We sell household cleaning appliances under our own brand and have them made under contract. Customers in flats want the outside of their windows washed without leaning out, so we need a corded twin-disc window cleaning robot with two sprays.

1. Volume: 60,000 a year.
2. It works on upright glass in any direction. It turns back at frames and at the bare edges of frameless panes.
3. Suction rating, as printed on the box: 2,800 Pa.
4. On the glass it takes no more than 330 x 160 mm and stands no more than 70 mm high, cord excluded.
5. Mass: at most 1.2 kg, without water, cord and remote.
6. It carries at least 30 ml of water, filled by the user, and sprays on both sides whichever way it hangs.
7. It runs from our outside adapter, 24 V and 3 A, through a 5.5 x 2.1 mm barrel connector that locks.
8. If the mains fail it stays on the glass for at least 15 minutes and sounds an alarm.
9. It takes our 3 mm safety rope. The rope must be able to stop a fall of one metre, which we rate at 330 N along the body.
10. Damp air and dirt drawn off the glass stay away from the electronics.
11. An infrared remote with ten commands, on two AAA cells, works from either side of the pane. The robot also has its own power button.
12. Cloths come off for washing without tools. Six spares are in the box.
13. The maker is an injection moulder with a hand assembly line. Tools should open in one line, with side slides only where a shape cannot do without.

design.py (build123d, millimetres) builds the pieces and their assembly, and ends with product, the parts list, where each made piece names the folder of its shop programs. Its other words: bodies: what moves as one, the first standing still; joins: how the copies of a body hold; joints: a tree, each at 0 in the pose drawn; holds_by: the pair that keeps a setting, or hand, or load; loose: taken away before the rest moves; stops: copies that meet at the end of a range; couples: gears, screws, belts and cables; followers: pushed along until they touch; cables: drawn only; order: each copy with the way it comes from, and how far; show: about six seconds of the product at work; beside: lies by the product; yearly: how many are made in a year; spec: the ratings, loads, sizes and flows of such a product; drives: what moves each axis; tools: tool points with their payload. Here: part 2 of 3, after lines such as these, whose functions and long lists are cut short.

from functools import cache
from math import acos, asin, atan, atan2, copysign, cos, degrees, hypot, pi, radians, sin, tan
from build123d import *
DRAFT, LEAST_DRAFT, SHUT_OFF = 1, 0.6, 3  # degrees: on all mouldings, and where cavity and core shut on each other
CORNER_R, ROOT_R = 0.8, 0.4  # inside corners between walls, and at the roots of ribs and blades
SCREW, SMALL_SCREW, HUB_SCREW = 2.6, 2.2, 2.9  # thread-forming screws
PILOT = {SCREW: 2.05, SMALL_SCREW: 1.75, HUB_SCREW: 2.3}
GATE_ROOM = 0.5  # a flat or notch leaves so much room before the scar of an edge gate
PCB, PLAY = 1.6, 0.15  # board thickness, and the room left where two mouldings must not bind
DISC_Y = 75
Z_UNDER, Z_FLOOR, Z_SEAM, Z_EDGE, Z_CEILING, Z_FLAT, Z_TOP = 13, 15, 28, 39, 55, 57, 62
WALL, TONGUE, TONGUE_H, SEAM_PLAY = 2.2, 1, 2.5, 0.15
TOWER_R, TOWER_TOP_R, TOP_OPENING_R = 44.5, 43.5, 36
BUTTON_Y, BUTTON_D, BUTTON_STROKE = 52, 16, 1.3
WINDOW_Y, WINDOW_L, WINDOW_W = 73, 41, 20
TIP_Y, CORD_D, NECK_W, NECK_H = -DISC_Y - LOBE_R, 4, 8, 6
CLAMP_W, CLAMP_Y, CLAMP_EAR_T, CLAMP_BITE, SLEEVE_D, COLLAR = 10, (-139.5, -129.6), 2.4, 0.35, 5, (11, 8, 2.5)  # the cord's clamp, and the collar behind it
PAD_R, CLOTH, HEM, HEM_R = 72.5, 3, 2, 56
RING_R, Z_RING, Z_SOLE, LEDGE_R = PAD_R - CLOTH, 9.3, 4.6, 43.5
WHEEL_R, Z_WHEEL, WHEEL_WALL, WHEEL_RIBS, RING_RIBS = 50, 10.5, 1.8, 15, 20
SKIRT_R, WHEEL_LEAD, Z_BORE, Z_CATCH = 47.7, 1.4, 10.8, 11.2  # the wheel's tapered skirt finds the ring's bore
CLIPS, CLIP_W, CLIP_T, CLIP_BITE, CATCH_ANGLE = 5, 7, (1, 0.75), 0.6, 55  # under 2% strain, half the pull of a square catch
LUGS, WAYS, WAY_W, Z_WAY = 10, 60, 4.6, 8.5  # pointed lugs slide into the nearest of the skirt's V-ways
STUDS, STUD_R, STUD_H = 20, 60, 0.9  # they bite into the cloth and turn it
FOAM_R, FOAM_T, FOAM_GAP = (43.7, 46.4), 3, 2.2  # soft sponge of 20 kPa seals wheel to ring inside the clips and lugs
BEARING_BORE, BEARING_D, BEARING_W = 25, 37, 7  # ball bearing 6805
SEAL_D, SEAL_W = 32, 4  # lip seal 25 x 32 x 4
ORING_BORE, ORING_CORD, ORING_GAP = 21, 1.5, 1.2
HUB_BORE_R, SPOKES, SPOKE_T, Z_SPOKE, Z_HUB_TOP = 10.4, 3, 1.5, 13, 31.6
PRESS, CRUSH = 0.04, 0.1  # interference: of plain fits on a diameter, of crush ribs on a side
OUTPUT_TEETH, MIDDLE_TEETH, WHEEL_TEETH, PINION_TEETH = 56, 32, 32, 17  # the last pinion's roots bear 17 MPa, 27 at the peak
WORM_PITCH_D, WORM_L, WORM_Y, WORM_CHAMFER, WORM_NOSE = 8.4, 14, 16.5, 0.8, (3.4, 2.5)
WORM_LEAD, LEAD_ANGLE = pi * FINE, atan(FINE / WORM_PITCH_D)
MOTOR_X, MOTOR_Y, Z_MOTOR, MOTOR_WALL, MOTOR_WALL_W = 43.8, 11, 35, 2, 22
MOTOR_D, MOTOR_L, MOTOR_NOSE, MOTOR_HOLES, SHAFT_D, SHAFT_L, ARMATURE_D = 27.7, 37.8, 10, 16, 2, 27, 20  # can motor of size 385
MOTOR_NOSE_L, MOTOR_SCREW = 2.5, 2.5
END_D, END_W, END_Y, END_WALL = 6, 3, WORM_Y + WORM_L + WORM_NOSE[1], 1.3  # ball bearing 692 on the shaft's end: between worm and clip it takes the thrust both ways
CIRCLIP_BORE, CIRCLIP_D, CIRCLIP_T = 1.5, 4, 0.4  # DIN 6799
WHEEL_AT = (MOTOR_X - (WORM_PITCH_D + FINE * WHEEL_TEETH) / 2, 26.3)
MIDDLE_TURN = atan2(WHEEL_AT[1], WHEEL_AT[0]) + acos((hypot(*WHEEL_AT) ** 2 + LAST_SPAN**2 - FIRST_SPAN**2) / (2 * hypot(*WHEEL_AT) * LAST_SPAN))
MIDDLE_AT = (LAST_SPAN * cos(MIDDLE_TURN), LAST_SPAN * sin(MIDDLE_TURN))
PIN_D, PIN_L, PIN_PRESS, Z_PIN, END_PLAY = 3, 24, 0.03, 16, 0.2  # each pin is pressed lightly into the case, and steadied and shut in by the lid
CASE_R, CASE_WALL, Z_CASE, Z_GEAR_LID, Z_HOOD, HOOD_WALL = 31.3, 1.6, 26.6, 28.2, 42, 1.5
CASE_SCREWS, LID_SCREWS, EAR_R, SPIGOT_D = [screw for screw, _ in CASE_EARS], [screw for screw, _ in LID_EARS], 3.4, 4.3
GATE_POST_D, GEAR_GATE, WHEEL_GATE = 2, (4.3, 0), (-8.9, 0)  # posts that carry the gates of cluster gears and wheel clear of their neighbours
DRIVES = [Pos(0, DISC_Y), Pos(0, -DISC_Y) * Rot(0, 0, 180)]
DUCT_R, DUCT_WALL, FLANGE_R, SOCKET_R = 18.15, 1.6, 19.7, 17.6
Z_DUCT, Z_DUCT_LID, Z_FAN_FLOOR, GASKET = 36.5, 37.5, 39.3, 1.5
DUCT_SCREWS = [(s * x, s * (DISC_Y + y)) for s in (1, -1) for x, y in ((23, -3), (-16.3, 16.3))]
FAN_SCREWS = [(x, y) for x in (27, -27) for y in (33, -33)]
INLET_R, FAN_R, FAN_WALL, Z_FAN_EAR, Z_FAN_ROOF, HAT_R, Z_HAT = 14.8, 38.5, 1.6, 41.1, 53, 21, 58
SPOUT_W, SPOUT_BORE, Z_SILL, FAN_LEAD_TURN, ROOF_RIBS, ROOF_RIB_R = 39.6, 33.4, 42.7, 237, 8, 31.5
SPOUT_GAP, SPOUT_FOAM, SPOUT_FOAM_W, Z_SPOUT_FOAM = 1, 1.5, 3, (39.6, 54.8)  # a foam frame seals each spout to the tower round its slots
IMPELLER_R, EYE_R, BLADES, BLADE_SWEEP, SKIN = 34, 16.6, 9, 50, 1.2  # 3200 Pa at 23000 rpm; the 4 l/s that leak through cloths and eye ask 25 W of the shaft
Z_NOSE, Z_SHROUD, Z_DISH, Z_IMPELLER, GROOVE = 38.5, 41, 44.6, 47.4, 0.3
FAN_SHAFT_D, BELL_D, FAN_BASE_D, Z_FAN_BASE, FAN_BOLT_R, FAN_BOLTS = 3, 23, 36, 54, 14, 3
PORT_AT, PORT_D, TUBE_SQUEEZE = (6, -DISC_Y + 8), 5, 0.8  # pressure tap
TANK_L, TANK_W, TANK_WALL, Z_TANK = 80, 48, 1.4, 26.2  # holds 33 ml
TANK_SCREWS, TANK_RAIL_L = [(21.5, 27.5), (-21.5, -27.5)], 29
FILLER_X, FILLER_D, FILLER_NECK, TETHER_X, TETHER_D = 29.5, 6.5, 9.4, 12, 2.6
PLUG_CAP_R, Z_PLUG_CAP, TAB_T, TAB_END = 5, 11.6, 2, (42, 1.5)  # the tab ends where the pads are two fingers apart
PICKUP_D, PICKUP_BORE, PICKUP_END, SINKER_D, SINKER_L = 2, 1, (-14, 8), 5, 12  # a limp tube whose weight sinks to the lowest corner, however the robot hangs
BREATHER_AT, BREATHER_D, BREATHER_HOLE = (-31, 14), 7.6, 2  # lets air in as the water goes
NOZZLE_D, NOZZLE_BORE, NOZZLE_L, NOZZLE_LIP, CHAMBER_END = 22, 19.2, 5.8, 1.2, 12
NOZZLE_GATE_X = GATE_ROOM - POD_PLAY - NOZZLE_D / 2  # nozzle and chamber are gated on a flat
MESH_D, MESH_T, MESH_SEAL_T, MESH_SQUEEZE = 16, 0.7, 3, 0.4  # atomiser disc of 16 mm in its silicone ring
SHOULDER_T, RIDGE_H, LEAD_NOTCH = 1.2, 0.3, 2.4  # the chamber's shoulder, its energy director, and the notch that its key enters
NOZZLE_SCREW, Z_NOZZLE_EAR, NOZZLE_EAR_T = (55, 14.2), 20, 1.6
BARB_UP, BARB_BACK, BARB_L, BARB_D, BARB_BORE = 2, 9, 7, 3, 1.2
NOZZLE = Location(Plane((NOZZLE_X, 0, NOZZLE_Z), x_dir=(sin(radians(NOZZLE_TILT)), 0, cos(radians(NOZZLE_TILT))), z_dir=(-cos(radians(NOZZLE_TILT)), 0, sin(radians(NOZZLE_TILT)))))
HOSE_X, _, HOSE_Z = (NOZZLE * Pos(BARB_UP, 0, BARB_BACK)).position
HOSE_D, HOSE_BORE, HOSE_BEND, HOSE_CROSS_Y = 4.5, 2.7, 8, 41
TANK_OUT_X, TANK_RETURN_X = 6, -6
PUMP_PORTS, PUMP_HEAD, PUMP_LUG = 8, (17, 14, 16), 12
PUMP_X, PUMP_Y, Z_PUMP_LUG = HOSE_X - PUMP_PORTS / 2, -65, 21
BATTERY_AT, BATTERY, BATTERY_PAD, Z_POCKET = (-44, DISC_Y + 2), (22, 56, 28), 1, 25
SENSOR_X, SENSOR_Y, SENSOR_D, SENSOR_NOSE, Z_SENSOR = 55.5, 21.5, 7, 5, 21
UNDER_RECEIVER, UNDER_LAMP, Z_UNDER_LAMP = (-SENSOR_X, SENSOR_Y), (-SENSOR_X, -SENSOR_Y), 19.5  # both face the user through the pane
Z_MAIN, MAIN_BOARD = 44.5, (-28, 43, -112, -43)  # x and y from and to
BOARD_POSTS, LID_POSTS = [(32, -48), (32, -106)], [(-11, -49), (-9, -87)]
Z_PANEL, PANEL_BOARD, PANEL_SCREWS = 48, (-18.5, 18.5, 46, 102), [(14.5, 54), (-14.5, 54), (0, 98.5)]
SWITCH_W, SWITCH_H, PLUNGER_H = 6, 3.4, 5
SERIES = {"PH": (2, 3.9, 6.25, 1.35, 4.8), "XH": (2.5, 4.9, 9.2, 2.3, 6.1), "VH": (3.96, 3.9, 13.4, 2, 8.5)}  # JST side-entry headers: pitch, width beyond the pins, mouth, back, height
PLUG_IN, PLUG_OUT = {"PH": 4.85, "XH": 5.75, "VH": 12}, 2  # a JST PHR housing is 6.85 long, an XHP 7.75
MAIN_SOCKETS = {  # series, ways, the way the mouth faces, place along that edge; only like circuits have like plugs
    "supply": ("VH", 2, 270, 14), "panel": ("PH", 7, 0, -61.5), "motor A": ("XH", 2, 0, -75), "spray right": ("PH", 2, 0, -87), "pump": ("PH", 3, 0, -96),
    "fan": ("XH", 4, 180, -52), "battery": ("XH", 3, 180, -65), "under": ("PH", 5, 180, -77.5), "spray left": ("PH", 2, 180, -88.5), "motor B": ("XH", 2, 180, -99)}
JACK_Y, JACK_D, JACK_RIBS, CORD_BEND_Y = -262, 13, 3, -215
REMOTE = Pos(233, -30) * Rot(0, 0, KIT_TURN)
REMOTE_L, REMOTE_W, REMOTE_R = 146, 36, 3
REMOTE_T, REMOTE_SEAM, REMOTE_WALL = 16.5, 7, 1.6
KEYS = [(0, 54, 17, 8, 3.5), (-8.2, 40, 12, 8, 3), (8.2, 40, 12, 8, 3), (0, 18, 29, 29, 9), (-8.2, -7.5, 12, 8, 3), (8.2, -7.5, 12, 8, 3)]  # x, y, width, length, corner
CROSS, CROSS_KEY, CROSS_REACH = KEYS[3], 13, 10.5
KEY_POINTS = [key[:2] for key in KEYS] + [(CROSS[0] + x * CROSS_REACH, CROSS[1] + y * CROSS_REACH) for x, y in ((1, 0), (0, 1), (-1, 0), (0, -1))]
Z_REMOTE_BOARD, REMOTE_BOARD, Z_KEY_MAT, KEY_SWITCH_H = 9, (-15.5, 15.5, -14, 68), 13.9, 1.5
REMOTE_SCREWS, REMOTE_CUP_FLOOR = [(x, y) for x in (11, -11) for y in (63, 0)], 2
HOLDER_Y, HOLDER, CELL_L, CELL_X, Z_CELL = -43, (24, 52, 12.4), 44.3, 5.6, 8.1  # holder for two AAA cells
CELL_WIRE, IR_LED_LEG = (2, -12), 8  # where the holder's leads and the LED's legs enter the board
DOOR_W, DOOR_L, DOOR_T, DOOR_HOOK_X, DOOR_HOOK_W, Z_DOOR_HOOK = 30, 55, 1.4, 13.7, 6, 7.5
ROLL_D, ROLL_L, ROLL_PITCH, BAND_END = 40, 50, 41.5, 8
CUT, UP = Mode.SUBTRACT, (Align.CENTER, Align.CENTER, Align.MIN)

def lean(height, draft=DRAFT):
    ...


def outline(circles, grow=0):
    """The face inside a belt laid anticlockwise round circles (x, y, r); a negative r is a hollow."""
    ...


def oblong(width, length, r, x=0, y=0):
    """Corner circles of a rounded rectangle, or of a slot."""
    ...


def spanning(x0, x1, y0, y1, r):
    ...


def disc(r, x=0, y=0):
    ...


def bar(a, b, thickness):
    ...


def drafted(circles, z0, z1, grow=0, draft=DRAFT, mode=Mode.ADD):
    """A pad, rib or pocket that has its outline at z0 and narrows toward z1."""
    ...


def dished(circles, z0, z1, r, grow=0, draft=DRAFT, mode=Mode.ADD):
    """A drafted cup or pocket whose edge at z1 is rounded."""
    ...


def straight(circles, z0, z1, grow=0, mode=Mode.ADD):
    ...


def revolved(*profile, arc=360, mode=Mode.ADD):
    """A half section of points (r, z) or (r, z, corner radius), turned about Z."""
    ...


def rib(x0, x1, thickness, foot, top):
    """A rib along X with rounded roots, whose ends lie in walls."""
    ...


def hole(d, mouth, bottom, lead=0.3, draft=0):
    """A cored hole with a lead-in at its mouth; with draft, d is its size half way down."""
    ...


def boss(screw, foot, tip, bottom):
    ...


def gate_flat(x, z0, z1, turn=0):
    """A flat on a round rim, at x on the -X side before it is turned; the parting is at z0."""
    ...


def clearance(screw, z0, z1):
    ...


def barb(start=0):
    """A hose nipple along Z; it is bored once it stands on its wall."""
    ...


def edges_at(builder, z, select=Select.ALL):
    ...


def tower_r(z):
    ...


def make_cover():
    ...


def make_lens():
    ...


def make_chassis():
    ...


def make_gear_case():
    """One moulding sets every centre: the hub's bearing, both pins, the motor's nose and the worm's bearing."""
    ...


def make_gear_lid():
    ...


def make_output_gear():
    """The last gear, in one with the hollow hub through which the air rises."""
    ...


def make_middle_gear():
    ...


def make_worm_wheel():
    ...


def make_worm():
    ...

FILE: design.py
def make_drive_motor():
    with BuildPart() as motor:
        revolved((0, 0), (MOTOR_D / 2, 0, 1), (MOTOR_D / 2, -MOTOR_L, 0.5), (0, -MOTOR_L))
        straight(disc(MOTOR_NOSE / 2), MOTOR_NOSE_L, -MOTOR_L - MOTOR_NOSE_L)  # the bearings' bosses
        straight(disc(SHAFT_D / 2 + 0.02), MOTOR_NOSE_L, -MOTOR_L, mode=CUT)
        straight(disc(ARMATURE_D / 2 + 0.4), -4, 3 - MOTOR_L, mode=CUT)
        with GridLocations(MOTOR_HOLES, 0, 2, 1):
            straight(disc(MOTOR_SCREW / 2), 0, -3.5, mode=CUT)
            with Locations((0, 0, -MOTOR_L - 3)):  # solder tags
                Box(0.5, 2, 3, align=UP)
    return motor.part


def make_motor_shaft():
    with BuildPart() as shaft:
        revolved((0, 0.1 - MOTOR_L), (SHAFT_D / 2, 0.1 - MOTOR_L), (SHAFT_D / 2, SHAFT_L - 0.3), (SHAFT_D / 2 - 0.3, SHAFT_L), (0, SHAFT_L))
        straight(disc(SHAFT_D / 2 + 0.01), WORM_Y - MOTOR_Y + 1, WORM_Y - MOTOR_Y + 10)  # the straight knurl for the worm, drawn plain
        groove = END_Y + END_W - MOTOR_Y
        revolved((CIRCLIP_BORE / 2, groove), (SHAFT_D, groove), (SHAFT_D, groove + CIRCLIP_T + 0.05), (CIRCLIP_BORE / 2, groove + CIRCLIP_T + 0.05), mode=CUT)
        straight(disc(ARMATURE_D / 2), -6, 8 - MOTOR_L)  # armature
        straight(disc(2.5), -4.05, 3.05 - MOTOR_L)  # commutator and thrust collar
    return shaft.part


# Discs
Z_WHEEL_SCREW, WHEEL_CUP_R = Z_FLOOR - 2.5, 4.3
CATCH_DROP = CLIP_BITE / tan(radians(CATCH_ANGLE))


def vee(width, top, r0, r1, mode=Mode.ADD):
    """A pointed lug or way that stands on the sole and lies along X."""
    with BuildSketch(Plane.YZ.offset(r0)) as section:
        Polygon((-width / 2, Z_SOLE), (width / 2, Z_SOLE), (0, top + 0.4), align=None)
        fillet(section.vertices().sort_by(Axis.Y)[-1], 0.35)
    add(Solid.extrude(section.sketch.face(), (r1 - r0, 0, 0)), mode=mode)


def make_wheel():
    under, seat, spigot, collar = Z_WHEEL - WHEEL_WALL, Z_SOLE + FOAM_GAP, HUB_BORE_R - 0.15, BEARING_BORE / 2 + 0.15
    with BuildPart() as wheel:
        revolved((spigot - 1.6, under), (FOAM_R[0], under, ROOT_R), (FOAM_R[0] + 0.05, seat), (FOAM_R[1] - 0.05, seat), (FOAM_R[1], under, ROOT_R),  # the gasket's seat
                 (SKIRT_R - 0.1, under, ROOT_R), (SKIRT_R, Z_SOLE), (WHEEL_R - WHEEL_LEAD, Z_SOLE), (WHEEL_R, under), (WHEEL_R, Z_CATCH - CATCH_DROP),
                 (WHEEL_R - 0.8, Z_CATCH + 0.2 / tan(radians(CATCH_ANGLE))), (WHEEL_R - 1.5, Z_CATCH + 0.2 / tan(radians(CATCH_ANGLE))), (WHEEL_R - 1.7, Z_WHEEL, ROOT_R),
                 (collar + 1.6, Z_WHEEL, CORNER_R), (collar + 1.5, Z_FLOOR), (collar + 0.06, Z_FLOOR), (collar, Z_WHEEL, ROOT_R), (spigot, Z_WHEEL, ROOT_R), (spigot - 0.1, Z_FLOOR + 2), (spigot - 0.5, Z_FLOOR + 2.5),
                 (spigot - 1.5, Z_FLOOR + 2.5), (spigot - 1.6, Z_WHEEL))
        with PolarLocations(0, SPOKES):  # the hub's spokes drive it by these slots
            drafted(spanning(spigot - 2.5, spigot + 1, -SPOKE_T / 2 - 0.1, SPOKE_T / 2 + 0.1, 0.1), Z_SPOKE - 0.3, Z_FLOOR + 3, draft=-DRAFT, mode=CUT)
        with PolarLocations(0, SPOKES, 180 / SPOKES):
            drafted(bar((WHEEL_CUP_R - 0.5, 0), (collar, 0), 1.4), Z_WHEEL, Z_SOLE)
        with PolarLocations(0, WHEEL_RIBS, 180 / WHEEL_RIBS):  # ribs keep the cloth off the air hole
            drafted(bar((collar + 3, 0), (LEDGE_R - 1.4, 0), 1.3), under, Z_SOLE)
        fillet(edges_at(wheel, under, Select.LAST), ROOT_R)
        drafted(disc(GATE_POST_D / 2, *WHEEL_GATE), Z_FLOOR + 2.5, Z_WHEEL, draft=-LEAST_DRAFT)
        revolved((1.6, Z_FLOOR), (WHEEL_CUP_R - 0.1, Z_FLOOR), (WHEEL_CUP_R, Z_WHEEL), (WHEEL_CUP_R - 0.1, Z_SOLE), (3, Z_SOLE), (2.9, Z_WHEEL_SCREW), (1.6, Z_WHEEL_SCREW))
        with PolarLocations(0, WAYS, 180 / LUGS):
            vee(WAY_W, Z_WAY, SKIRT_R - 0.6, WHEEL_R + 1, CUT)
    return wheel.part


def make_wheel_gasket():
    """Foam, squeezed by a quarter between the wheel and the ring's ledge."""
    with BuildPart() as gasket:
        straight(disc(FOAM_R[1]), 0, FOAM_T)
        straight(disc(FOAM_R[0]), 0, FOAM_T, mode=CUT)
    return gasket.part


CLIP_R, Z_CLIP = WHEEL_R + PLAY, Z_CATCH + 1


def clip_taper():
    """Trims a clip to a width that narrows from the root."""
    drafted(oblong(2 * CLIP_W, CLIP_W, 1, CLIP_R), CLOTH, Z_CLIP + 1, lean(Z_SOLE - CLOTH, SHUT_OFF), SHUT_OFF, Mode.INTERSECT)


def make_pad_ring():
    """Its sole is closed under the clips too, for it presses the cloth's sealing band on the glass."""
    nose = WHEEL_R - CLIP_BITE
    with BuildPart() as clip:
        revolved((CLIP_R, Z_SOLE, ROOT_R), (CLIP_R - 1, Z_SOLE), (CLIP_R + 1, Z_SOLE - ROOT_R), (CLIP_R + 2.5, Z_SOLE), (CLIP_R + CLIP_T[0], Z_SOLE, CORNER_R), (CLIP_R + CLIP_T[1], Z_CLIP), (CLIP_R + 0.1, Z_CLIP),
                 (nose, Z_CATCH + 0.2), (nose, Z_CATCH), (CLIP_R - 0.07, Z_CATCH - (CLIP_R - 0.07 - nose) / tan(radians(CATCH_ANGLE))), arc=30)
        clip_taper()
    with BuildPart() as ring:
        revolved((LEDGE_R, CLOTH), (RING_R, CLOTH, 2), (RING_R + 0.06, Z_RING), (RING_R - 1.5, Z_RING), (RING_R - 1.6, Z_SOLE, 0.5), (CLIP_R + 1.6, Z_SOLE, CORNER_R),
                 (CLIP_R + 1.5, Z_BORE), (CLIP_R + 0.7, Z_BORE), (CLIP_R + 0.06, Z_BORE - 1.1), (CLIP_R, Z_SOLE, CORNER_R), (LEDGE_R, Z_SOLE))
        with PolarLocations(0, RING_RIBS, 180 / RING_RIBS):
            rib(CLIP_R + 0.9, RING_R - 0.9, 1.2, Z_SOLE, Z_RING - 0.4)
        with PolarLocations(0, LUGS, 180 / LUGS):
            vee(WAY_W - 0.25, Z_WAY - 0.25, SKIRT_R, CLIP_R + 0.5)
        with PolarLocations(STUD_R, STUDS):
            revolved((0, CLOTH - STUD_H), (0.4, CLOTH - STUD_H), (1, CLOTH), (0, CLOTH))
        with PolarLocations(0, CLIPS):
            revolved((CLIP_R - 1, Z_SOLE), (CLIP_R + 3, Z_SOLE), (CLIP_R + 3, Z_BORE), (CLIP_R - 1, Z_BORE), arc=degrees((CLIP_W + 2.4) / CLIP_R), mode=CUT)
            add(clip.part)
    return ring.part


def make_pad():
    """The microfibre face, drawn up round the ring."""
    with BuildPart() as pad:
        revolved((0, 0), (PAD_R, 0, CLOTH + 2), (PAD_R, Z_RING + HEM, 0.9), (RING_R, Z_RING + HEM), (RING_R, CLOTH, 2), (0, CLOTH))
    return pad.part


def make_pad_hem():
    with BuildPart() as hem:
        with BuildSketch(Plane.XY.offset(Z_RING)):
            Circle(RING_R)
            Circle(HEM_R, mode=CUT)
        extrude(amount=HEM)
    return hem.part


# Duct and fan
def duct_shape(r):
    return [(0, -DISC_Y, r), (0, DISC_Y, r)]


def spout_r(z):
    """The spouts' ends follow the tower's wall."""
    return tower_r(z) - WALL - SPOUT_GAP


def duct_ears(z0, z1):
    for x, y in FAN_SCREWS:
        straight(bar((x, y), (x / 2, y), 2 * EAR_R), z0, z1)
    for x, y in DUCT_SCREWS:
        axis = DISC_Y if y > 0 else -DISC_Y
        straight(bar((x, y), (0.7 * x, axis + 0.7 * (y - axis)), 6), z0, z1)


def make_duct():
    floor, flange = Z_GEAR_LID + DUCT_WALL, Z_DUCT - DUCT_WALL
    with BuildPart() as duct:
        drafted(duct_shape(DUCT_R), Z_DUCT, Z_GEAR_LID)
        straight(duct_shape(FLANGE_R), flange, Z_DUCT)
        fillet(edges_at(duct, flange).filter_by(lambda edge: edge.bounding_box().max.X < DUCT_R and abs(edge.center().X) < DUCT_R), CORNER_R)
        duct_ears(flange, Z_DUCT)
        dished(duct_shape(DUCT_R - DUCT_WALL), Z_DUCT, floor, CORNER_R, mode=CUT)
        with Locations(*DRIVES):  # the seals' sockets, which the gear lids centre
            revolved((0, Z_CASE), (SOCKET_R - 0.3, Z_CASE), (SOCKET_R, Z_CASE + 0.3), (SOCKET_R, Z_HUB_TOP), (0, Z_HUB_TOP))
            straight(disc(SEAL_D / 2 - 2), Z_CASE, Z_HUB_TOP, mode=CUT)
            hole(SEAL_D - 2 * PRESS, Z_CASE, Z_CASE + SEAL_W, draft=LEAST_DRAFT)
        with Locations(*FAN_SCREWS):
            straight(disc(2.8), Z_DUCT, Z_DUCT_LID)
            clearance(SCREW, flange, Z_DUCT_LID)
        with Locations(*DUCT_SCREWS):
            straight(disc(2.7), Z_DUCT, Z_DUCT_LID)
            drafted(disc(2.7), flange, floor)
            hole(PILOT[SCREW], Z_DUCT_LID, floor)
    return duct.part


def make_duct_gasket():
    """Foam, squeezed by a third between duct and lid."""
    with BuildPart() as gasket:
        straight(duct_shape(FLANGE_R), 0, GASKET)
        straight(duct_shape(DUCT_R - DUCT_WALL), 0, GASKET, mode=CUT)
    return gasket.part


def spout_lip(z0, z1):
    revolved((spout_r(z0) - 1.4, z0), (spout_r(z0), z0), (spout_r(z1), z1), (spout_r(z0) - 1.35, z1))


def make_duct_lid():
    """Closes the duct, and is the floor of the fan's housing."""
    lip = DUCT_R - DUCT_WALL - 0.2
    with BuildPart() as lid:
        straight(duct_shape(lip), Z_DUCT_LID, Z_DUCT_LID - 2)
        chamfer(edges_at(lid, Z_DUCT_LID - 2), 0.3)
        straight(duct_shape(lip - 1.2), Z_DUCT_LID, Z_DUCT_LID - 2, mode=CUT)
        straight(duct_shape(FLANGE_R), Z_DUCT_LID, Z_FAN_FLOOR)
        straight(disc(spout_r(Z_FAN_FLOOR)), Z_DUCT_LID, Z_FAN_FLOOR)
        with BuildPart():  # a sill under the slots in each spout
            spout_lip(Z_FAN_FLOOR, Z_SILL)
            drafted(oblong(2 * TOWER_R, SPOUT_BORE - 2 * PLAY, 1), Z_FAN_FLOOR, Z_SILL, mode=Mode.INTERSECT)
        duct_ears(Z_DUCT_LID, Z_FAN_FLOOR)
        pilot = FAN_R - FAN_WALL - 0.15
        revolved((pilot - 1.2, Z_FAN_FLOOR), (pilot, Z_FAN_FLOOR), (pilot, Z_FAN_FLOOR + 0.9), (pilot - 0.3, Z_FAN_FLOOR + 1.2), (pilot - 1.2, Z_FAN_FLOOR + 1.2))
        straight(disc(EYE_R - 0.4), Z_FAN_FLOOR, Z_SHROUD + 0.8)
        drafted(disc(INLET_R), Z_DUCT_LID, Z_SHROUD + 0.8, draft=-LEAST_DRAFT, mode=CUT)
        with Locations(*LID_POSTS):
            boss(SMALL_SCREW, Z_FAN_FLOOR, Z_MAIN, Z_FAN_FLOOR - 0.4)
        with Locations(PORT_AT):
            revolved((0, Z_FAN_FLOOR), (PORT_D / 2 + 0.1, Z_FAN_FLOOR), (PORT_D / 2 + 0.1, Z_FAN_FLOOR + 2), (PORT_D / 2 - 0.3, Z_FAN_FLOOR + 2.6), (0, Z_FAN_FLOOR + 2.6))
            straight(disc(1), Z_DUCT_LID, Z_FAN_FLOOR + 2.6, mode=CUT)
        with Locations(*FAN_SCREWS, *DUCT_SCREWS):
            clearance(SCREW, Z_DUCT_LID, Z_FAN_FLOOR)
    return lid.part


def spout_way(mode=CUT):
    drafted(oblong(2 * TOWER_R, SPOUT_BORE, 1), Z_FAN_FLOOR, Z_FAN_ROOF - FAN_WALL, mode=mode)


def hat_windows(mode=CUT):
    """The impeller's back draws dry air from the housing in through these, and over the motor; the motor's lead leaves by one."""
    turns = [turn for turn in range(0, 360, 360 // ROOF_RIBS) if abs(turn - FAN_LEAD_TURN) > 180 / ROOF_RIBS]
    with Locations(*[Rot(0, 0, turn) for turn in (*turns, FAN_LEAD_TURN)]):
        drafted(oblong(4, 7, 1, HAT_R - 1), Z_FAN_ROOF, Z_HAT, draft=-SHUT_OFF, mode=mode)


def make_fan_cover():
    with BuildPart() as cover:
        revolved((0, Z_FAN_FLOOR), (spout_r(Z_FAN_FLOOR), Z_FAN_FLOOR), (spout_r(Z_FAN_ROOF), Z_FAN_ROOF), (0, Z_FAN_ROOF))
        spout_lip(Z_FAN_ROOF, Z_SPOUT_FOAM[1])
        drafted(oblong(2 * TOWER_R, SPOUT_W, 1), Z_FAN_FLOOR, Z_SPOUT_FOAM[1], mode=Mode.INTERSECT)
        revolved((0, Z_FAN_FLOOR), (FAN_R, Z_FAN_FLOOR), (FAN_R - lean(Z_FAN_ROOF - Z_FAN_FLOOR), Z_FAN_ROOF, CORNER_R + FAN_WALL), (HAT_R + 0.1, Z_FAN_ROOF, CORNER_R),
                 (HAT_R, Z_HAT, 1.5), (0, Z_HAT))
        for x, y in FAN_SCREWS:
            straight(bar((x, y), (0.85 * x, 0.85 * y), 2 * EAR_R), Z_FAN_FLOOR, Z_FAN_EAR)
        with PolarLocations(0, ROOF_RIBS, 180 / ROOF_RIBS):  # a push on the cap must not lower the impeller onto the floor
            drafted(bar((HAT_R - 1, 0), (ROOF_RIB_R, 0), 1.2), Z_FAN_ROOF, Z_HAT - 2)
        dished(disc(FAN_R - FAN_WALL), Z_FAN_FLOOR, Z_FAN_ROOF - FAN_WALL, CORNER_R, mode=CUT)
        dished(disc(HAT_R - FAN_WALL + 0.1), Z_FAN_ROOF - FAN_WALL, Z_HAT - FAN_WALL, CORNER_R, mode=CUT)
        spout_way()
        hat_windows()
        straight(disc(4.08), Z_HAT - FAN_WALL, Z_HAT, mode=CUT)
        with PolarLocations(FAN_BOLT_R, FAN_BOLTS):
            clearance(2, Z_HAT - FAN_WALL, Z_HAT)
        with Locations(*FAN_SCREWS):
            clearance(SCREW, Z_FAN_FLOOR, Z_FAN_EAR)
    return cover.part


Z_SPOUT, SPOUT_FOAM_H = sum(Z_SPOUT_FOAM) / 2, Z_SPOUT_FOAM[1] - Z_SPOUT_FOAM[0]
SPOUT_R = spout_r(Z_SPOUT)
SPOUT_ARC = 2 * degrees(asin((SPOUT_W / 2 - 0.2) / SPOUT_R))
SPOUT = Pos(SPOUT_R, 0, Z_SPOUT) * Rot(0, -degrees(atan(tower_r(0) - tower_r(1))), 0) * Pos(-SPOUT_R, 0)


def make_spout_gasket():
    """A flat foam frame, curved as it is stuck on its spout; the tower's taper squeezes it by a third."""
    with BuildPart() as gasket:
        for inset, over, mode in ((0, 0, Mode.ADD), (SPOUT_FOAM_W, 1, CUT)):
            r0, r1, z = SPOUT_R - over, SPOUT_R + SPOUT_FOAM + over, SPOUT_FOAM_H / 2 - inset
            revolved((r0, -z), (r1, -z), (r1, z), (r0, z), arc=SPOUT_ARC - 2 * degrees(inset / (SPOUT_R + SPOUT_FOAM / 2)), mode=mode)
    return gasket.part


def blade(thickness, z):
    """Section of one backward-curved blade."""
    root, tip = EYE_R + 1.7, IMPELLER_R - 1.1
    path = [(r * cos(radians(turn)), r * sin(radians(turn))) for r, turn in ((root, 0), ((root + tip) / 2, -0.58 * BLADE_SWEEP), (tip, -BLADE_SWEEP))]
    with BuildSketch(Plane.XY.offset(z)) as section:
        SlotArc(Edge.make_three_point_arc(*path), thickness)
    return section.sketch.face().outer_wire()


def make_impeller():
    back, dish, inner, outer = Z_IMPELLER - SKIN, BELL_D / 2 + 0.7, SKIN / 2, 1.5 * SKIN
    with BuildPart() as impeller:
        revolved((0, Z_NOSE), (2.4, Z_NOSE), (3.4, Z_DISH - SKIN, inner), (dish + 0.6, Z_DISH - SKIN, outer), (dish + 2.1, back, inner), (IMPELLER_R, back), (IMPELLER_R, Z_IMPELLER),
                 (dish + 1.3, Z_IMPELLER, outer), (dish - 0.2, Z_DISH, inner), (0, Z_DISH))
        with PolarLocations(0, BLADES):
            add(Solid.make_loft([blade(1.1, back), blade(0.95, Z_SHROUD + SKIN - GROOVE)], ruled=True))
        fillet(edges_at(impeller, back, Select.LAST), ROOT_R)
        hole(FAN_SHAFT_D - 0.03, Z_DISH, Z_NOSE)  # the shaft's knurl, which cuts 0.1 into it, is drawn plain
    return impeller.part


def make_shroud():
    with BuildPart() as shroud:
        revolved((EYE_R, Z_SHROUD), (IMPELLER_R, Z_SHROUD), (IMPELLER_R, Z_SHROUD + SKIN), (EYE_R, Z_SHROUD + SKIN, 0.5))
        with PolarLocations(0, BLADES):  # the blades are welded into these grooves
            add(Solid.extrude(Face(blade(1.05, Z_SHROUD + SKIN - GROOVE)), (0, 0, GROOVE)), mode=CUT)
    return shroud.part


def make_fan_stator():
    """Windings, bearing tube with two ball bearings, and the base with its driver."""
    top, stack = Z_HAT - FAN_WALL, Z_DISH + 2
    with BuildPart() as stator:
        revolved((FAN_SHAFT_D / 2 + 0.02, stack), (9, stack), (9, Z_FAN_BASE - 1.5), (4, Z_FAN_BASE - 1.5), (4, Z_FAN_BASE), (FAN_BASE_D / 2, Z_FAN_BASE), (FAN_BASE_D / 2, top),
                 (4, top), (4, top + 1), (3.7, top + 1.3), (FAN_SHAFT_D / 2 + 0.02, top + 1.3))
        with PolarLocations(FAN_BOLT_R, FAN_BOLTS):
            straight(disc(1), Z_FAN_BASE, top, mode=CUT)
    return stator.part


def make_fan_rotor():
    r, bell, top = FAN_SHAFT_D / 2, BELL_D / 2, Z_HAT - FAN_WALL + 1
    with BuildPart() as rotor:
        revolved((0, Z_NOSE), (r - 0.3, Z_NOSE), (r, Z_NOSE + 0.3), (r, Z_DISH), (4, Z_DISH), (4, Z_DISH + 0.5), (bell, Z_DISH + 0.5, 0.8), (bell, Z_FAN_BASE - 0.6), (9.3, Z_FAN_BASE - 0.6),
                 (9.3, Z_DISH + 1.4), (2.5, Z_DISH + 1.4), (2.5, Z_DISH + 1.95), (r, Z_DISH + 1.95), (r, top), (0, top))
    return rotor.part


# Spray
TANK = oblong(TANK_L, TANK_W, 3.5)
TANK_BARBS = [Plane((x, -TANK_W / 2, HOSE_Z), x_dir=(1, 0, 0), z_dir=(0, -1, 0)) for x in (TANK_OUT_X, TANK_RETURN_X)]
TANK_BORE, CHAMBER_R, Z_CHAMBER = PICKUP_D - 0.2, NOZZLE_BORE / 2 - 0.05, NOZZLE_LIP + MESH_SEAL_T - MESH_SQUEEZE
CHAMBER_BARBS = [Plane((BARB_UP, side * (CHAMBER_R - 0.2), BARB_BACK), x_dir=(1, 0, 0), z_dir=(0, side, 0)) for side in (1, -1)]


def nipple(start, r):
    """A hose nipple with a plain taper, which a slide can leave."""
    revolved((0, start), (r + 0.12, start), (r, BARB_L - 0.6), (r - 0.2, BARB_L), (0, BARB_L))


def make_tank():
    with BuildPart() as tank:
        drafted(TANK, Z_TANK, Z_FLOOR)
        fillet(edges_at(tank, Z_FLOOR), 1.6)
        drafted(TANK, Z_TANK, Z_FLOOR + TANK_WALL, -TANK_WALL, mode=CUT)
        with Locations((FILLER_X, 0)):
            straight(disc(FILLER_NECK / 2), Z_FLOOR, Z_UNDER)
            hole(FILLER_D, Z_UNDER, Z_FLOOR + TANK_WALL)
        with Locations((TETHER_X, 0)):  # a dimple over the head of the plug's tether
            revolved((0, Z_FLOOR), (4.6, Z_FLOOR), (4.6, Z_FLOOR + TANK_WALL), (2.6, Z_FLOOR + 3.5), (0, Z_FLOOR + 3.5))
            revolved((0, Z_FLOOR), (3.6, Z_FLOOR), (1.8, Z_FLOOR + 2.1), (0, Z_FLOOR + 2.1), mode=CUT)
        with Locations(*TANK_BARBS):
            nipple(-0.8, BARB_D / 2 + 0.1)
            drafted(disc(TANK_BORE / 2), -2, BARB_L, draft=-LEAST_DRAFT, mode=CUT)
    return tank.part


def make_tank_lid():
    with BuildPart() as lid:
        straight(TANK, Z_TANK, Z_TANK - 1.5, -TANK_WALL - 0.05)
        chamfer(edges_at(lid, Z_TANK - 1.5), 0.3)
        straight(oblong(TANK_L - 5.2, TANK_W - 5.2, 1), Z_TANK, Z_TANK - 1.5, mode=CUT)
        straight(TANK, Z_TANK, Z_TANK + TANK_WALL)
        for x, y in TANK_SCREWS:
            straight(bar((x, y), (x, 0.8 * y), 6), Z_TANK, Z_TANK + TANK_WALL)
        with Locations(*TANK_SCREWS):
            clearance(SMALL_SCREW, Z_TANK, Z_TANK + TANK_WALL)
        straight(disc(BREATHER_HOLE / 2, *BREATHER_AT), Z_TANK, Z_TANK + TANK_WALL, mode=CUT)
    return lid.part


def make_breather():
    with BuildPart() as breather:
        straight(disc(BREATHER_D / 2), 0, 0.3)
    return breather.part


def make_filler_plug():
    """A hollow stopper with a flat tab to pinch, on a strap that is buttoned into the chassis."""
    r, inside, stem, (tip_x, tip_z) = FILLER_D / 2 + 0.13, Z_FLOOR + TANK_WALL, TETHER_D / 2, TAB_END
    with BuildPart() as plug:
        with BuildSketch(Plane.XZ) as tab:
            Polygon((-3, Z_PLUG_CAP), (-3, tip_z), (tip_x - FILLER_X + 1, tip_z), (PLUG_CAP_R - 1.5, Z_PLUG_CAP), align=None)
            fillet(tab.vertices().group_by(Axis.Y)[0], 1)
        extrude(amount=TAB_T / 2, both=True)
        straight(bar((0, 0), (TETHER_X - FILLER_X, 0), TETHER_D + 1), Z_PLUG_CAP + 0.2, Z_UNDER)
        revolved((0, Z_PLUG_CAP), (PLUG_CAP_R, Z_PLUG_CAP, 0.6), (PLUG_CAP_R, Z_UNDER), (r, Z_UNDER), (r, inside), (r + 0.15, inside + 0.4),
                 (r - 0.5, inside + 1.8), (r - 1.1, inside + 1.8), (r - 1.2, Z_UNDER), (0, Z_UNDER))
        with Locations((TETHER_X - FILLER_X, 0)):
            revolved((0, Z_UNDER), (stem, Z_UNDER), (stem, Z_FLOOR), (stem + 0.6, Z_FLOOR), (stem + 0.6, Z_FLOOR + 0.3), (stem - 0.4, Z_FLOOR + 1.8), (0, Z_FLOOR + 1.8))
    return plug.part


def make_nozzle():
    """Holds the atomiser; Z points from the mouth back into the robot, and the ears lie level once it is fitted."""
    r, (x, y) = NOZZLE_D / 2, NOZZLE_SCREW
    with BuildPart() as nozzle:
        revolved((0, 0), (r - 0.1, 0, 0.8), (r, NOZZLE_L), (0, NOZZLE_L))
        gate_flat(NOZZLE_GATE_X, NOZZLE_L, 0)
        with Locations(NOZZLE.inverse()):
            straight(oblong(6, 2 * y + 6, 0.5, x + 0.2), Z_NOZZLE_EAR, Z_NOZZLE_EAR + NOZZLE_EAR_T)
            for side in (1, -1):
                straight(bar((x, side * y), (x - 6, side * y), SMALL_SCREW + 0.2), Z_NOZZLE_EAR, Z_NOZZLE_EAR + NOZZLE_EAR_T, mode=CUT)
        revolved((0, -3), (6.5, -3), (6.5, 0), (5.3, NOZZLE_LIP - 0.4), (5.3, NOZZLE_LIP), (NOZZLE_BORE / 2 - 0.05, NOZZLE_LIP), (NOZZLE_BORE / 2, NOZZLE_L - 0.3), (NOZZLE_BORE / 2 + 0.2, NOZZLE_L),
                 (r + 0.2, NOZZLE_L), (r + 0.3, CHAMBER_END), (0, CHAMBER_END), mode=CUT)
        drafted(oblong(5, LEAD_NOTCH, 0.3, r - 0.5), NOZZLE_LIP + 0.4, CHAMBER_END, draft=-DRAFT, mode=CUT)  # for the atomiser's lead
    return nozzle.part


def make_chamber():
    """Presses the atomiser's ring, and keeps the mesh wet. The ridge melts into the nozzle's rim until the shoulder lands, which sets the squeeze."""
    face, r, ridge = Z_CHAMBER, NOZZLE_D / 2, (NOZZLE_D + NOZZLE_BORE) / 4 + 0.1
    with BuildPart() as chamber:
        revolved((6.9, face), (CHAMBER_R - 0.3, face), (CHAMBER_R - 0.02, face + 0.3), (CHAMBER_R, NOZZLE_L), (ridge - 0.25, NOZZLE_L), (ridge, NOZZLE_L - RIDGE_H), (ridge + 0.25, NOZZLE_L),
                 (r, NOZZLE_L), (r, NOZZLE_L + SHOULDER_T), (CHAMBER_R - 0.7, NOZZLE_L + SHOULDER_T), (CHAMBER_R - 0.8, CHAMBER_END, 1), (0, CHAMBER_END), (0, CHAMBER_END - 1.8), (6.8, CHAMBER_END - 1.8))
        gate_flat(NOZZLE_GATE_X, NOZZLE_L + SHOULDER_T, NOZZLE_L)
        straight(spanning(CHAMBER_R - 0.5, r - 0.1, 0.05 - LEAD_NOTCH / 2, LEAD_NOTCH / 2 - 0.05, 0.3), NOZZLE_L - 1.2, NOZZLE_L)  # the key that lines the nipples up
        with Locations(*CHAMBER_BARBS):
            nipple(-2, BARB_D / 2)
            drafted(disc(BARB_BORE / 2), BARB_L, -4, draft=LEAST_DRAFT, mode=CUT)
    return chamber.part


def make_atomiser():
    z = NOZZLE_LIP + (MESH_SEAL_T - MESH_SQUEEZE - MESH_T) / 2
    with BuildPart() as atomiser:
        revolved((0, z), (MESH_D / 2, z), (MESH_D / 2, z + MESH_T), (4, z + MESH_T), (4, z + 0.2), (0, z + 0.2))
        straight(disc(0.3), z, z + 0.2, mode=CUT)  # the mesh's fine holes as one
    return atomiser.part


def make_atomiser_ring():
    z, r = NOZZLE_LIP + (MESH_SEAL_T - MESH_SQUEEZE - MESH_T) / 2, NOZZLE_BORE / 2 - 0.3
    with BuildPart() as ring:
        revolved((5.6, NOZZLE_LIP), (r, NOZZLE_LIP), (r, NOZZLE_LIP + MESH_SEAL_T), (5.6, NOZZLE_LIP + MESH_SEAL_T), (5.6, z + MESH_T), (MESH_D / 2, z + MESH_T), (MESH_D / 2, z), (5.6, z))
    return ring.part


PUMP_BARBS = [Plane((side * PUMP_PORTS / 2, PUMP_HEAD[1] / 2, HOSE_Z), x_dir=(1, 0, 0), z_dir=(0, 1, 0)) for side in (1, -1)]
PUMP_MOTOR_L, Z_PUMP = 20, Z_FLOOR + PUMP_HEAD[2] / 2

def make_pump():
    with BuildPart() as pump:
        straight(oblong(*PUMP_HEAD[:2], 2), Z_FLOOR, Z_FLOOR + PUMP_HEAD[2])
        straight(bar((PUMP_LUG, 0), (0, 0), 6), Z_PUMP_LUG, Z_PUMP_LUG + PCB)
        with Locations((PUMP_LUG, 0)):
            clearance(SMALL_SCREW, Z_PUMP_LUG, Z_PUMP_LUG + PCB)
        with Locations(Plane((0, -PUMP_HEAD[1] / 2, Z_PUMP), x_dir=(1, 0, 0), z_dir=(0, -1, 0))):
            straight(disc(6), 0, PUMP_MOTOR_L)
        with Locations(*PUMP_BARBS):
            barb()
            straight(disc(BARB_BORE / 2), -5, BARB_L, mode=CUT)
        with Locations(Plane((0, PUMP_HEAD[1] / 2 - 5, HOSE_Z), x_dir=(0, 1, 0), z_dir=(1, 0, 0))):  # its chamber
            straight(disc(1.5), -PUMP_PORTS / 2 - 1, PUMP_PORTS / 2 + 1, mode=CUT)
    return pump.part


# The water runs from the tank through pump, right and left nozzle, and back.
HOSE_END, TANK_END, PUMP_END = NOZZLE_D / 2 + 0.2, -TANK_W / 2 - 1.8, PUMP_Y + PUMP_HEAD[1] / 2 + 1


def hose(*corners, d=HOSE_D, bore=HOSE_BORE):
    with BuildPart() as tube:
        with BuildLine(Plane.XY.offset(HOSE_Z)) as path:
            FilletPolyline(*corners, radius=HOSE_BEND) if len(corners) > 2 else Line(*corners)
        with BuildSketch(Plane((*corners[0], HOSE_Z), z_dir=Vector(corners[1]) - Vector(corners[0]))):
            Circle(d / 2)
            Circle(bore / 2, mode=CUT)
        sweep(path=path.line)
    return tube.part


def make_pickup_tube():
    """Pulled tight into the bore of the tank's outlet."""
    return hose((TANK_OUT_X, 1 - TANK_W / 2 - BARB_L), (TANK_OUT_X, PICKUP_END[1]), PICKUP_END, d=PICKUP_D, bore=PICKUP_BORE)


def make_pickup_weight():
    with BuildPart() as weight:
        revolved((0, 0), (SINKER_D / 2, 0, 1.2), (SINKER_D / 2, SINKER_L, 1.2), (0, SINKER_L))
        hole(TANK_BORE, 0, SINKER_L)
    return weight.part


def make_suction_hose():
    x = HOSE_X - PUMP_PORTS
    return hose((TANK_OUT_X, TANK_END), (TANK_OUT_X, -HOSE_CROSS_Y), (x, -HOSE_CROSS_Y), (x, PUMP_END))


def make_feed_hose():
    return hose((HOSE_X, PUMP_END), (HOSE_X, -HOSE_END))


def make_cross_hose():
    return hose((HOSE_X, HOSE_END), (HOSE_X, HOSE_CROSS_Y), (-HOSE_X, HOSE_CROSS_Y), (-HOSE_X, HOSE_END))


def make_return_hose():
    return hose((-HOSE_X, -HOSE_END), (-HOSE_X, -HOSE_CROSS_Y), (TANK_RETURN_X, -HOSE_CROSS_Y), (TANK_RETURN_X, TANK_END))


# Electrics
def bare_board(span, corner, holes):
    with BuildPart() as board:
        with BuildSketch():
            add(outline(spanning(*span, corner)))
            with Locations(*holes):
                Circle(1.2, mode=CUT)
        extrude(amount=PCB)
    return board.part


def make_main_board():
    with BuildPart() as board:
        add(bare_board(MAIN_BOARD, 3, BOARD_POSTS + LID_POSTS))
        with Locations(Pos(0, 0, -Z_MAIN) * socket_place("supply")), GridLocations(0, SERIES["VH"][0], 1, 2):  # for the supply header's stout pins
            Hole(0.85)
    return board.part


def make_button_board():
    return bare_board(PANEL_BOARD, 3, PANEL_SCREWS)


def make_remote_board():
    return bare_board(REMOTE_BOARD, 2, REMOTE_SCREWS)


def make_pressure_tube():
    """Stands on the duct's tap, and seals on the main board round the pressure sensor."""
    with BuildPart() as tube:
        straight(disc(PORT_D / 2 + 1.5), Z_FAN_FLOOR, Z_MAIN + TUBE_SQUEEZE)
        straight(disc(PORT_D / 2), Z_FAN_FLOOR, Z_MAIN + TUBE_SQUEEZE, mode=CUT)
    return tube.part


def make_battery():
    with BuildPart() as battery:
        straight(oblong(*BATTERY[:2], 3), 0, BATTERY[2])
        fillet(edges_at(battery, BATTERY[2]), 2)
    return battery.part


BATTERY_FOAM = oblong(BATTERY[0] - 1, BATTERY[1] - 1, 3)


def make_battery_pad():
    with BuildPart() as pad:
        straight(BATTERY_FOAM, 0, BATTERY_PAD)
    return pad.part


def make_sensor():
    with BuildPart() as sensor:
        revolved((0, Z_UNDER), (SENSOR_NOSE / 2, Z_UNDER, 0.6), (SENSOR_NOSE / 2, Z_FLOOR), (SENSOR_D / 2, Z_FLOOR), (SENSOR_D / 2, Z_SENSOR, 0.5), (0, Z_SENSOR))
    return sensor.part


def make_under_lamp():
    r, tip = SENSOR_NOSE / 2, Z_UNDER_LAMP - 7.6
    with BuildPart() as lamp:
        revolved((0, tip), (r, tip, r - 0.1), (r, Z_UNDER_LAMP), (r + 0.4, Z_UNDER_LAMP), (r + 0.4, Z_UNDER_LAMP + 1), (0, Z_UNDER_LAMP + 1))
    return lamp.part


def make_switch():
    with BuildPart() as switch:
        Box(SWITCH_W, SWITCH_W, SWITCH_H, align=UP)
        straight(disc(2.05), 1, SWITCH_H - 0.4, mode=CUT)
        straight(disc(1.8), 1, SWITCH_H, mode=CUT)
    return switch.part


def make_plunger():
    with BuildPart() as plunger:
        straight(disc(2), 1 + BUTTON_STROKE, SWITCH_H - 0.4)
        straight(disc(1.75), SWITCH_H - 0.4, PLUNGER_H)
    return plunger.part


def make_socket(series, ways):
    """Its pins stand on the Y axis, its mouth faces +X."""
    pitch, extra, mouth, back, height = SERIES[series]
    width = (ways - 1) * pitch + extra
    with BuildPart() as socket:
        with Locations((-back, 0)):
            Box(back + mouth, width, height, align=(Align.MIN, Align.CENTER, Align.MIN))
        with Locations((mouth - PLUG_IN[series], 0, 0.6)):
            Box(mouth, width - 1.2, height - 1.2, align=(Align.MIN, Align.CENTER, Align.MIN), mode=CUT)
            Box(mouth, 1.2, height, align=(Align.MIN, Align.CENTER, Align.MIN), mode=CUT)  # keyway
    return socket.part


def make_plug(series, ways):
    pitch, extra, mouth, _, height = SERIES[series]
    width = (ways - 1) * pitch + extra
    with BuildPart() as plug:
        with Locations((mouth, 0, 0.6)):
            Box(PLUG_IN[series], width - 1.2 + PRESS, height - 1.2, align=(Align.MAX, Align.CENTER, Align.MIN))
            Box(PLUG_IN[series], 1.1, height - 0.7, align=(Align.MAX, Align.CENTER, Align.MIN))  # key
            Box(PLUG_OUT, width - 0.2, height - 0.7, align=(Align.MIN, Align.CENTER, Align.MIN))
    return plug.part


def socket_place(name):
    """Where a header stands on the main board, its mouth flush with the edge."""
    series, _, facing, along = MAIN_SOCKETS[name]
    x0, x1, y0, _ = MAIN_BOARD
    edge = {0: (x1, along), 180: (x0, along), 270: (along, y0)}[facing]
    return Pos(*edge, Z_MAIN + PCB) * Rot(0, 0, facing) * Pos(-SERIES[series][2], 0)


PANEL_SOCKET = Pos(PANEL_BOARD[1] - SERIES["PH"][2], WINDOW_Y, Z_PANEL) * Rot(180, 0, 0)
GROMMET_OUT, GROMMET_IN, SLEEVE_END = -2.8, CLAMP_Y[0] - TIP_Y, CLAMP_Y[1] - TIP_Y + COLLAR[2]


def make_grommet():
    """The strain relief moulded on the lead; Z points into the robot."""
    with BuildPart() as grommet:
        straight(oblong(13, 8, 2.5), -1.5, -0.05)
        straight(oblong(NECK_W, NECK_H, NECK_H / 2), -0.05, WALL + 0.8)
        straight(oblong(10, 8, 2), WALL + 0.8, GROMMET_IN)
        straight(disc(SLEEVE_D / 2), GROMMET_IN, SLEEVE_END)  # the clamp grips this sleeve, and a pull bears on the collar behind it
        straight(oblong(*COLLAR[:2], 2), SLEEVE_END - COLLAR[2], SLEEVE_END)
        drafted(disc(CORD_D / 2 + 1.2), -1.5, GROMMET_OUT, draft=15)
    return grommet.part


def make_jack():
    """The lead's screw-locking socket for a 5.5 x 2.1 barrel plug"""
    r = JACK_D / 2
    with BuildPart() as jack:
        revolved((0, 0), (2.8, 0), (3.8, 9), (r, 13, 2), (r, 30, 1), (4, 30), (4, 37), (2.8, 37), (2.8, 27), (1, 27), (1, 35), (0, 35))
        for z in (2.4 * (k + 1) for k in range(JACK_RIBS)):  # the tail's bending grooves
            revolved((2.4, z - 0.4), (r, z - 0.4), (r, z + 0.4), (2.4, z + 0.4), mode=CUT)
    return jack.part


# Remote and spare cloths
REMOTE_PLAN, DOOR = oblong(REMOTE_W, REMOTE_L, REMOTE_R), oblong(DOOR_W, DOOR_L, 2, 0, HOLDER_Y)
IR_LED = Plane((0, REMOTE_L / 2, REMOTE_SEAM), x_dir=(1, 0, 0), z_dir=(0, 1, 0))
Z_REMOTE_CEILING, Z_REMOTE_SCREW = REMOTE_T - REMOTE_WALL, Z_REMOTE_BOARD - REMOTE_CUP_FLOOR


def led_way(mode=CUT):
    with Locations(IR_LED):
        straight(disc(1.6), -4, 2, mode=mode)


def make_remote_face():
    with BuildPart() as face:
        drafted(REMOTE_PLAN, REMOTE_SEAM, REMOTE_T)
        fillet(edges_at(face, REMOTE_T), 1.2)
        dished(REMOTE_PLAN, REMOTE_SEAM, Z_REMOTE_CEILING, CORNER_R, -REMOTE_WALL, mode=CUT)
        with Locations(*REMOTE_SCREWS):
            boss(SMALL_SCREW, Z_REMOTE_CEILING, Z_REMOTE_BOARD + PCB, Z_REMOTE_CEILING + 0.5)
        for x, y, width, length, r in KEYS:
            straight(oblong(width, length, r, x, y), Z_REMOTE_CEILING, REMOTE_T, 0.2, CUT)
        for side in (1, -1):  # the cell holder lies between these
            straight(bar((side * (HOLDER[0] / 2 + 0.7), HOLDER_Y - 20), (side * (HOLDER[0] / 2 + 0.7), HOLDER_Y + 20), 1.1), Z_REMOTE_CEILING, Z_REMOTE_CEILING - 2)
        led_way()
    return face.part


def remote_recesses(grow=0, mode=CUT):
    straight(DOOR, -1, DOOR_T + grow, PLAY + grow, mode)
    straight(oblong(4, 2 * GATE_ROOM, 0.3, 0, HOLDER_Y - DOOR_L / 2), -1, DOOR_T + grow, grow, mode)  # for the scar of the door's gate
    with Locations(*REMOTE_SCREWS):
        drafted(disc(2.3), Z_REMOTE_SCREW + grow, -1, grow, -DRAFT, mode)


def make_remote_back():
    well = oblong(2 * DOOR_HOOK_X + 0.2, DOOR_L - 2, 1, 0, HOLDER_Y)
    with BuildPart() as back:
        drafted(REMOTE_PLAN, REMOTE_SEAM, 0)
        fillet(edges_at(back, 0), 1.2)
        dished(REMOTE_PLAN, REMOTE_SEAM, REMOTE_WALL, CORNER_R, -REMOTE_WALL, mode=CUT)
        straight(DOOR, REMOTE_WALL, DOOR_T + 1.2, 1.7)
        for side in (1, -1):  # the door's hooks catch over these
            drafted(oblong(1.5, 16, 0.3, side * (DOOR_HOOK_X + 0.8), HOLDER_Y), DOOR_T + 1.2, Z_DOOR_HOOK)
        with Locations(*REMOTE_SCREWS):
            drafted(disc(3.5), Z_REMOTE_BOARD, REMOTE_WALL, draft=-DRAFT)
            clearance(SMALL_SCREW, Z_REMOTE_SCREW, Z_REMOTE_BOARD)
        for y in (CROSS[1], KEYS[1][1]):  # they carry the board under the keys
            drafted(bar((-13, y), (13, y), 1.3), REMOTE_WALL, Z_REMOTE_BOARD)
            fillet(edges_at(back, REMOTE_WALL, Select.LAST), ROOT_R)
        straight(well, DOOR_T, DOOR_T + 1.2, mode=CUT)
        remote_recesses()
        led_way()
    return back.part


def make_battery_door():
    x, z = DOOR_HOOK_X, Z_DOOR_HOOK
    with BuildPart() as door:
        straight(oblong(DOOR_W, DOOR_L, 2), 0, DOOR_T)
        with BuildSketch(Plane.XZ):
            Polygon((x - 1.15, DOOR_T), (x, DOOR_T), (x, z - 0.1), (x + 0.55, z + 0.45), (x + 0.55, z + 0.7), (x - 0.1, z + 2), (x - 1, z + 2), align=None)
            mirror(about=Plane.YZ)
        extrude(amount=DOOR_HOOK_W / 2, both=True)
        straight(oblong(8, 3, 1.5, 0, DOOR_L / 2), 0, DOOR_T, mode=CUT)  # nail notch
    return door.part


KEY_MAT = spanning(REMOTE_BOARD[0], REMOTE_BOARD[1], REMOTE_BOARD[2], 59.5, 2)


def make_keypad():
    board, top = Z_REMOTE_BOARD + PCB, REMOTE_T + 1.2
    with BuildPart() as keypad:
        for x, y, width, length, r in KEYS:
            straight(oblong(width, length, r, x, y), Z_REMOTE_CEILING, top)
        fillet(edges_at(keypad, top), 0.6)
        with BuildPart(mode=CUT):  # the groove round the middle key
            straight(oblong(CROSS_KEY, CROSS_KEY, 3, *CROSS[:2]), Z_REMOTE_CEILING + 1, top, 0.4)
            straight(oblong(CROSS_KEY, CROSS_KEY, 3, *CROSS[:2]), Z_REMOTE_CEILING + 1, top, -0.4, CUT)
        straight(KEY_MAT, board, Z_REMOTE_CEILING)
        straight(KEY_MAT, board, Z_KEY_MAT, -1, CUT)
        with Locations(*KEY_POINTS):
            straight(disc(1.2), Z_KEY_MAT, board + KEY_SWITCH_H + 0.2)
        with Locations(*REMOTE_SCREWS[1::2]):
            straight(disc(2.6), board, Z_REMOTE_CEILING, mode=CUT)
    return keypad.part


def make_cell_holder():
    foot = Z_REMOTE_CEILING - HOLDER[2]
    with BuildPart() as holder:
        straight(oblong(*HOLDER[:2], 1), foot, Z_REMOTE_CEILING)
        straight(oblong(HOLDER[0] - 2, CELL_L + 5, 0.5), foot, Z_CELL + 5.15, mode=CUT)
        for side in (1, -1):  # a conical spring and a stud for each cell
            with Locations(Plane((side * CELL_X, 0, Z_CELL), x_dir=(1, 0, 0), z_dir=(0, side, 0))):
                revolved((0, -CELL_L / 2 - 2.5), (3.5, -CELL_L / 2 - 2.5), (2, -CELL_L / 2), (0, -CELL_L / 2))
                straight(disc(2), CELL_L / 2, CELL_L / 2 + 2.5)
    return holder.part


def make_cell():
    with BuildPart() as cell:
        revolved((0, 0), (4.75, 0), (5.15, 0.5), (5.15, 42.6), (4.75, 43.1), (1.85, 43.1), (1.85, CELL_L), (0, CELL_L))
    return cell.part


def make_ir_led():
    with BuildPart() as led:
        revolved((0, 0), (1.5, 0, 1.4), (1.5, -4.3), (1.9, -4.3), (1.9, -5.3), (0, -5.3))
        with Locations((1.27, 0), (-1.27, 0)):  # its legs turn up into the board
            with Locations((0, 0, -IR_LED_LEG - 0.25)):
                Box(0.5, 0.5, 3, align=UP)
                Box(0.5, Z_REMOTE_BOARD - REMOTE_SEAM, 0.5, align=(Align.CENTER, Align.MAX, Align.MIN))
    return led.part


def make_spare_cloth():
    with BuildPart() as roll:
        revolved((0, 0), (ROLL_D / 2, 0, BAND_END - 1), (ROLL_D / 2, ROLL_L, BAND_END - 1), (0, ROLL_L))
    return roll.part


def make_cloth_band():
    with BuildPart() as band:
        straight(disc(ROLL_D / 2 + 0.3), BAND_END, ROLL_L - BAND_END)
        straight(disc(ROLL_D / 2), BAND_END, ROLL_L - BAND_END, mode=CUT)
    return band.part


# Standard parts
def make_screw(d, length, tapping=True):
    head, high = (1.9 * d / 2, 0.83 * d) if tapping else (min(d, 2.8), 0.8 * d)
    point = (0.1 * d, 0.8 * d) if tapping else (0.38 * d, 0.12 * d)
    with BuildPart() as screw:
        revolved((0, -length), (point[0], -length), (d / 2, point[1] - length), (d / 2, 0), (head, 0), (head, high, 0.45 * high), (0, high))
        with Locations((0, 0, high)), PolarLocations(0, 2, angular_range=180):
            Box(d, 0.22 * d, high, mode=CUT)
    return screw.part


def make_pin(d=PIN_D, length=PIN_L):
    with BuildPart() as pin:
        Cylinder(d / 2, length, align=UP)
        chamfer(pin.edges().filter_by(GeomType.CIRCLE), 0.3)
    return pin.part


def make_race(bore, outside, width=BEARING_W):
    """One ring of a bearing; its balls are left out"""
    with BuildPart() as race:
        Cylinder(outside / 2, width, align=UP)
        Hole(bore / 2)
    return race.part


def make_circlip():
    with BuildPart() as circlip:
        Cylinder(CIRCLIP_D / 2, CIRCLIP_T, align=UP)
        Hole(CIRCLIP_BORE / 2)
        with Locations((CIRCLIP_D / 2, 0)):
            Box(CIRCLIP_D, 0.85 * CIRCLIP_BORE, CIRCLIP_T, align=UP, mode=CUT)
    return circlip.part


def make_lip_seal():
    lip, out = BEARING_BORE / 2, SEAL_D / 2 + 0.1  # as sold: oversize outside, undersize at the lip
    with BuildPart() as seal:
        revolved((out, 0), (out, SEAL_W), (lip + 1, SEAL_W), (lip - 0.35, 1.2), (lip + 0.5, 0.6), (lip + 1.7, SEAL_W - 1), (out - 1, SEAL_W - 1), (out - 1, 0))
    return seal.part


def make_oring():
    with BuildPart() as oring:
        Torus((ORING_BORE + ORING_CORD) / 2, ORING_CORD / 2)
    return oring.part


# Places
def meshing(turn, count, toward, other):
    """How far a gear of other teeth is turned to mesh with one of count teeth, which lies against the direction toward."""
    return toward + 180 - (0.5 - (toward - turn) * count / 360) * 360 / other


MIDDLE_SET = meshing(0, OUTPUT_TEETH, degrees(MIDDLE_TURN), PINION_TEETH)
WHEEL_SET = meshing(MIDDLE_SET, MIDDLE_TEETH, degrees(atan2(WHEEL_AT[1] - MIDDLE_AT[1], WHEEL_AT[0] - MIDDLE_AT[0])), PINION_TEETH)
WORM_SET = -(WHEEL_AT[1] - WORM_Y) / WORM_LEAD * 360 - WHEEL_SET * WHEEL_TEETH
MOTOR_FACE = Location(Plane((MOTOR_X, MOTOR_Y, Z_MOTOR), x_dir=(-1, 0, 0), z_dir=(0, 1, 0)))
FLIP = Rot(180, 0, 0)
CELLS = [REMOTE * Location(Plane((side * CELL_X, HOLDER_Y - side * CELL_L / 2, Z_CELL), x_dir=(1, 0, 0), z_dir=(0, side, 0))) for side in (1, -1)]
WORM_END = MOTOR_FACE * Pos(0, 0, END_Y - MOTOR_Y)
SINKER = Location(Plane((PICKUP_END[0] + 4, PICKUP_END[1], HOSE_Z), z_dir=(-1, 0, 0)))
JACK = Location(Plane((0, JACK_Y, JACK_D / 2), x_dir=(1, 0, 0), z_dir=(0, -1, 0)))
SWITCH = Pos(0, BUTTON_Y, Z_PANEL + PCB)


def headers(kind):
    """Every header of one series and number of ways."""
    return [socket_place(name) for name, socket in MAIN_SOCKETS.items() if socket[:2] == kind] + [PANEL_SOCKET] * (kind == ("PH", 7))


if __name__ == "__main__":
    lens, pin, nozzle, chamber, atomiser, atomiser_ring, breather = make_lens(), make_pin(), make_nozzle(), make_chamber(), make_atomiser(), make_atomiser_ring(), make_breather()
    gear_case, gear_lid, output_gear, middle_gear, worm_wheel, worm = make_gear_case(), make_gear_lid(), make_output_gear(), make_middle_gear(), make_worm_wheel(), make_worm()
    motor, shaft, inner_race, outer_race = make_drive_motor(), make_motor_shaft(), make_race(BEARING_BORE, 28.8), make_race(29.3, BEARING_D)
    end_inner, end_outer, circlip, spout_gasket = make_race(SHAFT_D, 3.4, END_W), make_race(3.6, END_D, END_W), make_circlip(), make_spout_gasket()
    lip_seal, oring, wheel, pad_ring, pad, pad_hem = make_lip_seal(), make_oring(), make_wheel(), make_pad_ring(), make_pad(), make_pad_hem()
    small_screw, screw, long_screw, hub_screw = make_screw(SMALL_SCREW, 6.5), make_screw(SCREW, 8), make_screw(SCREW, 12), make_screw(HUB_SCREW, 9.5)
    motor_screw, fan_screw, slim_screw = make_screw(MOTOR_SCREW, 5, False), make_screw(2, 4, False), make_screw(SMALL_SCREW, 8)
    wheel_gasket, cell, spare_cloth, cloth_band = make_wheel_gasket(), make_cell(), make_spare_cloth(), make_cloth_band()
    assembly = Compound(children=[
        Location() * make_chassis(),  # Chassis-1
        Location() * make_cover(),  # Cover-1
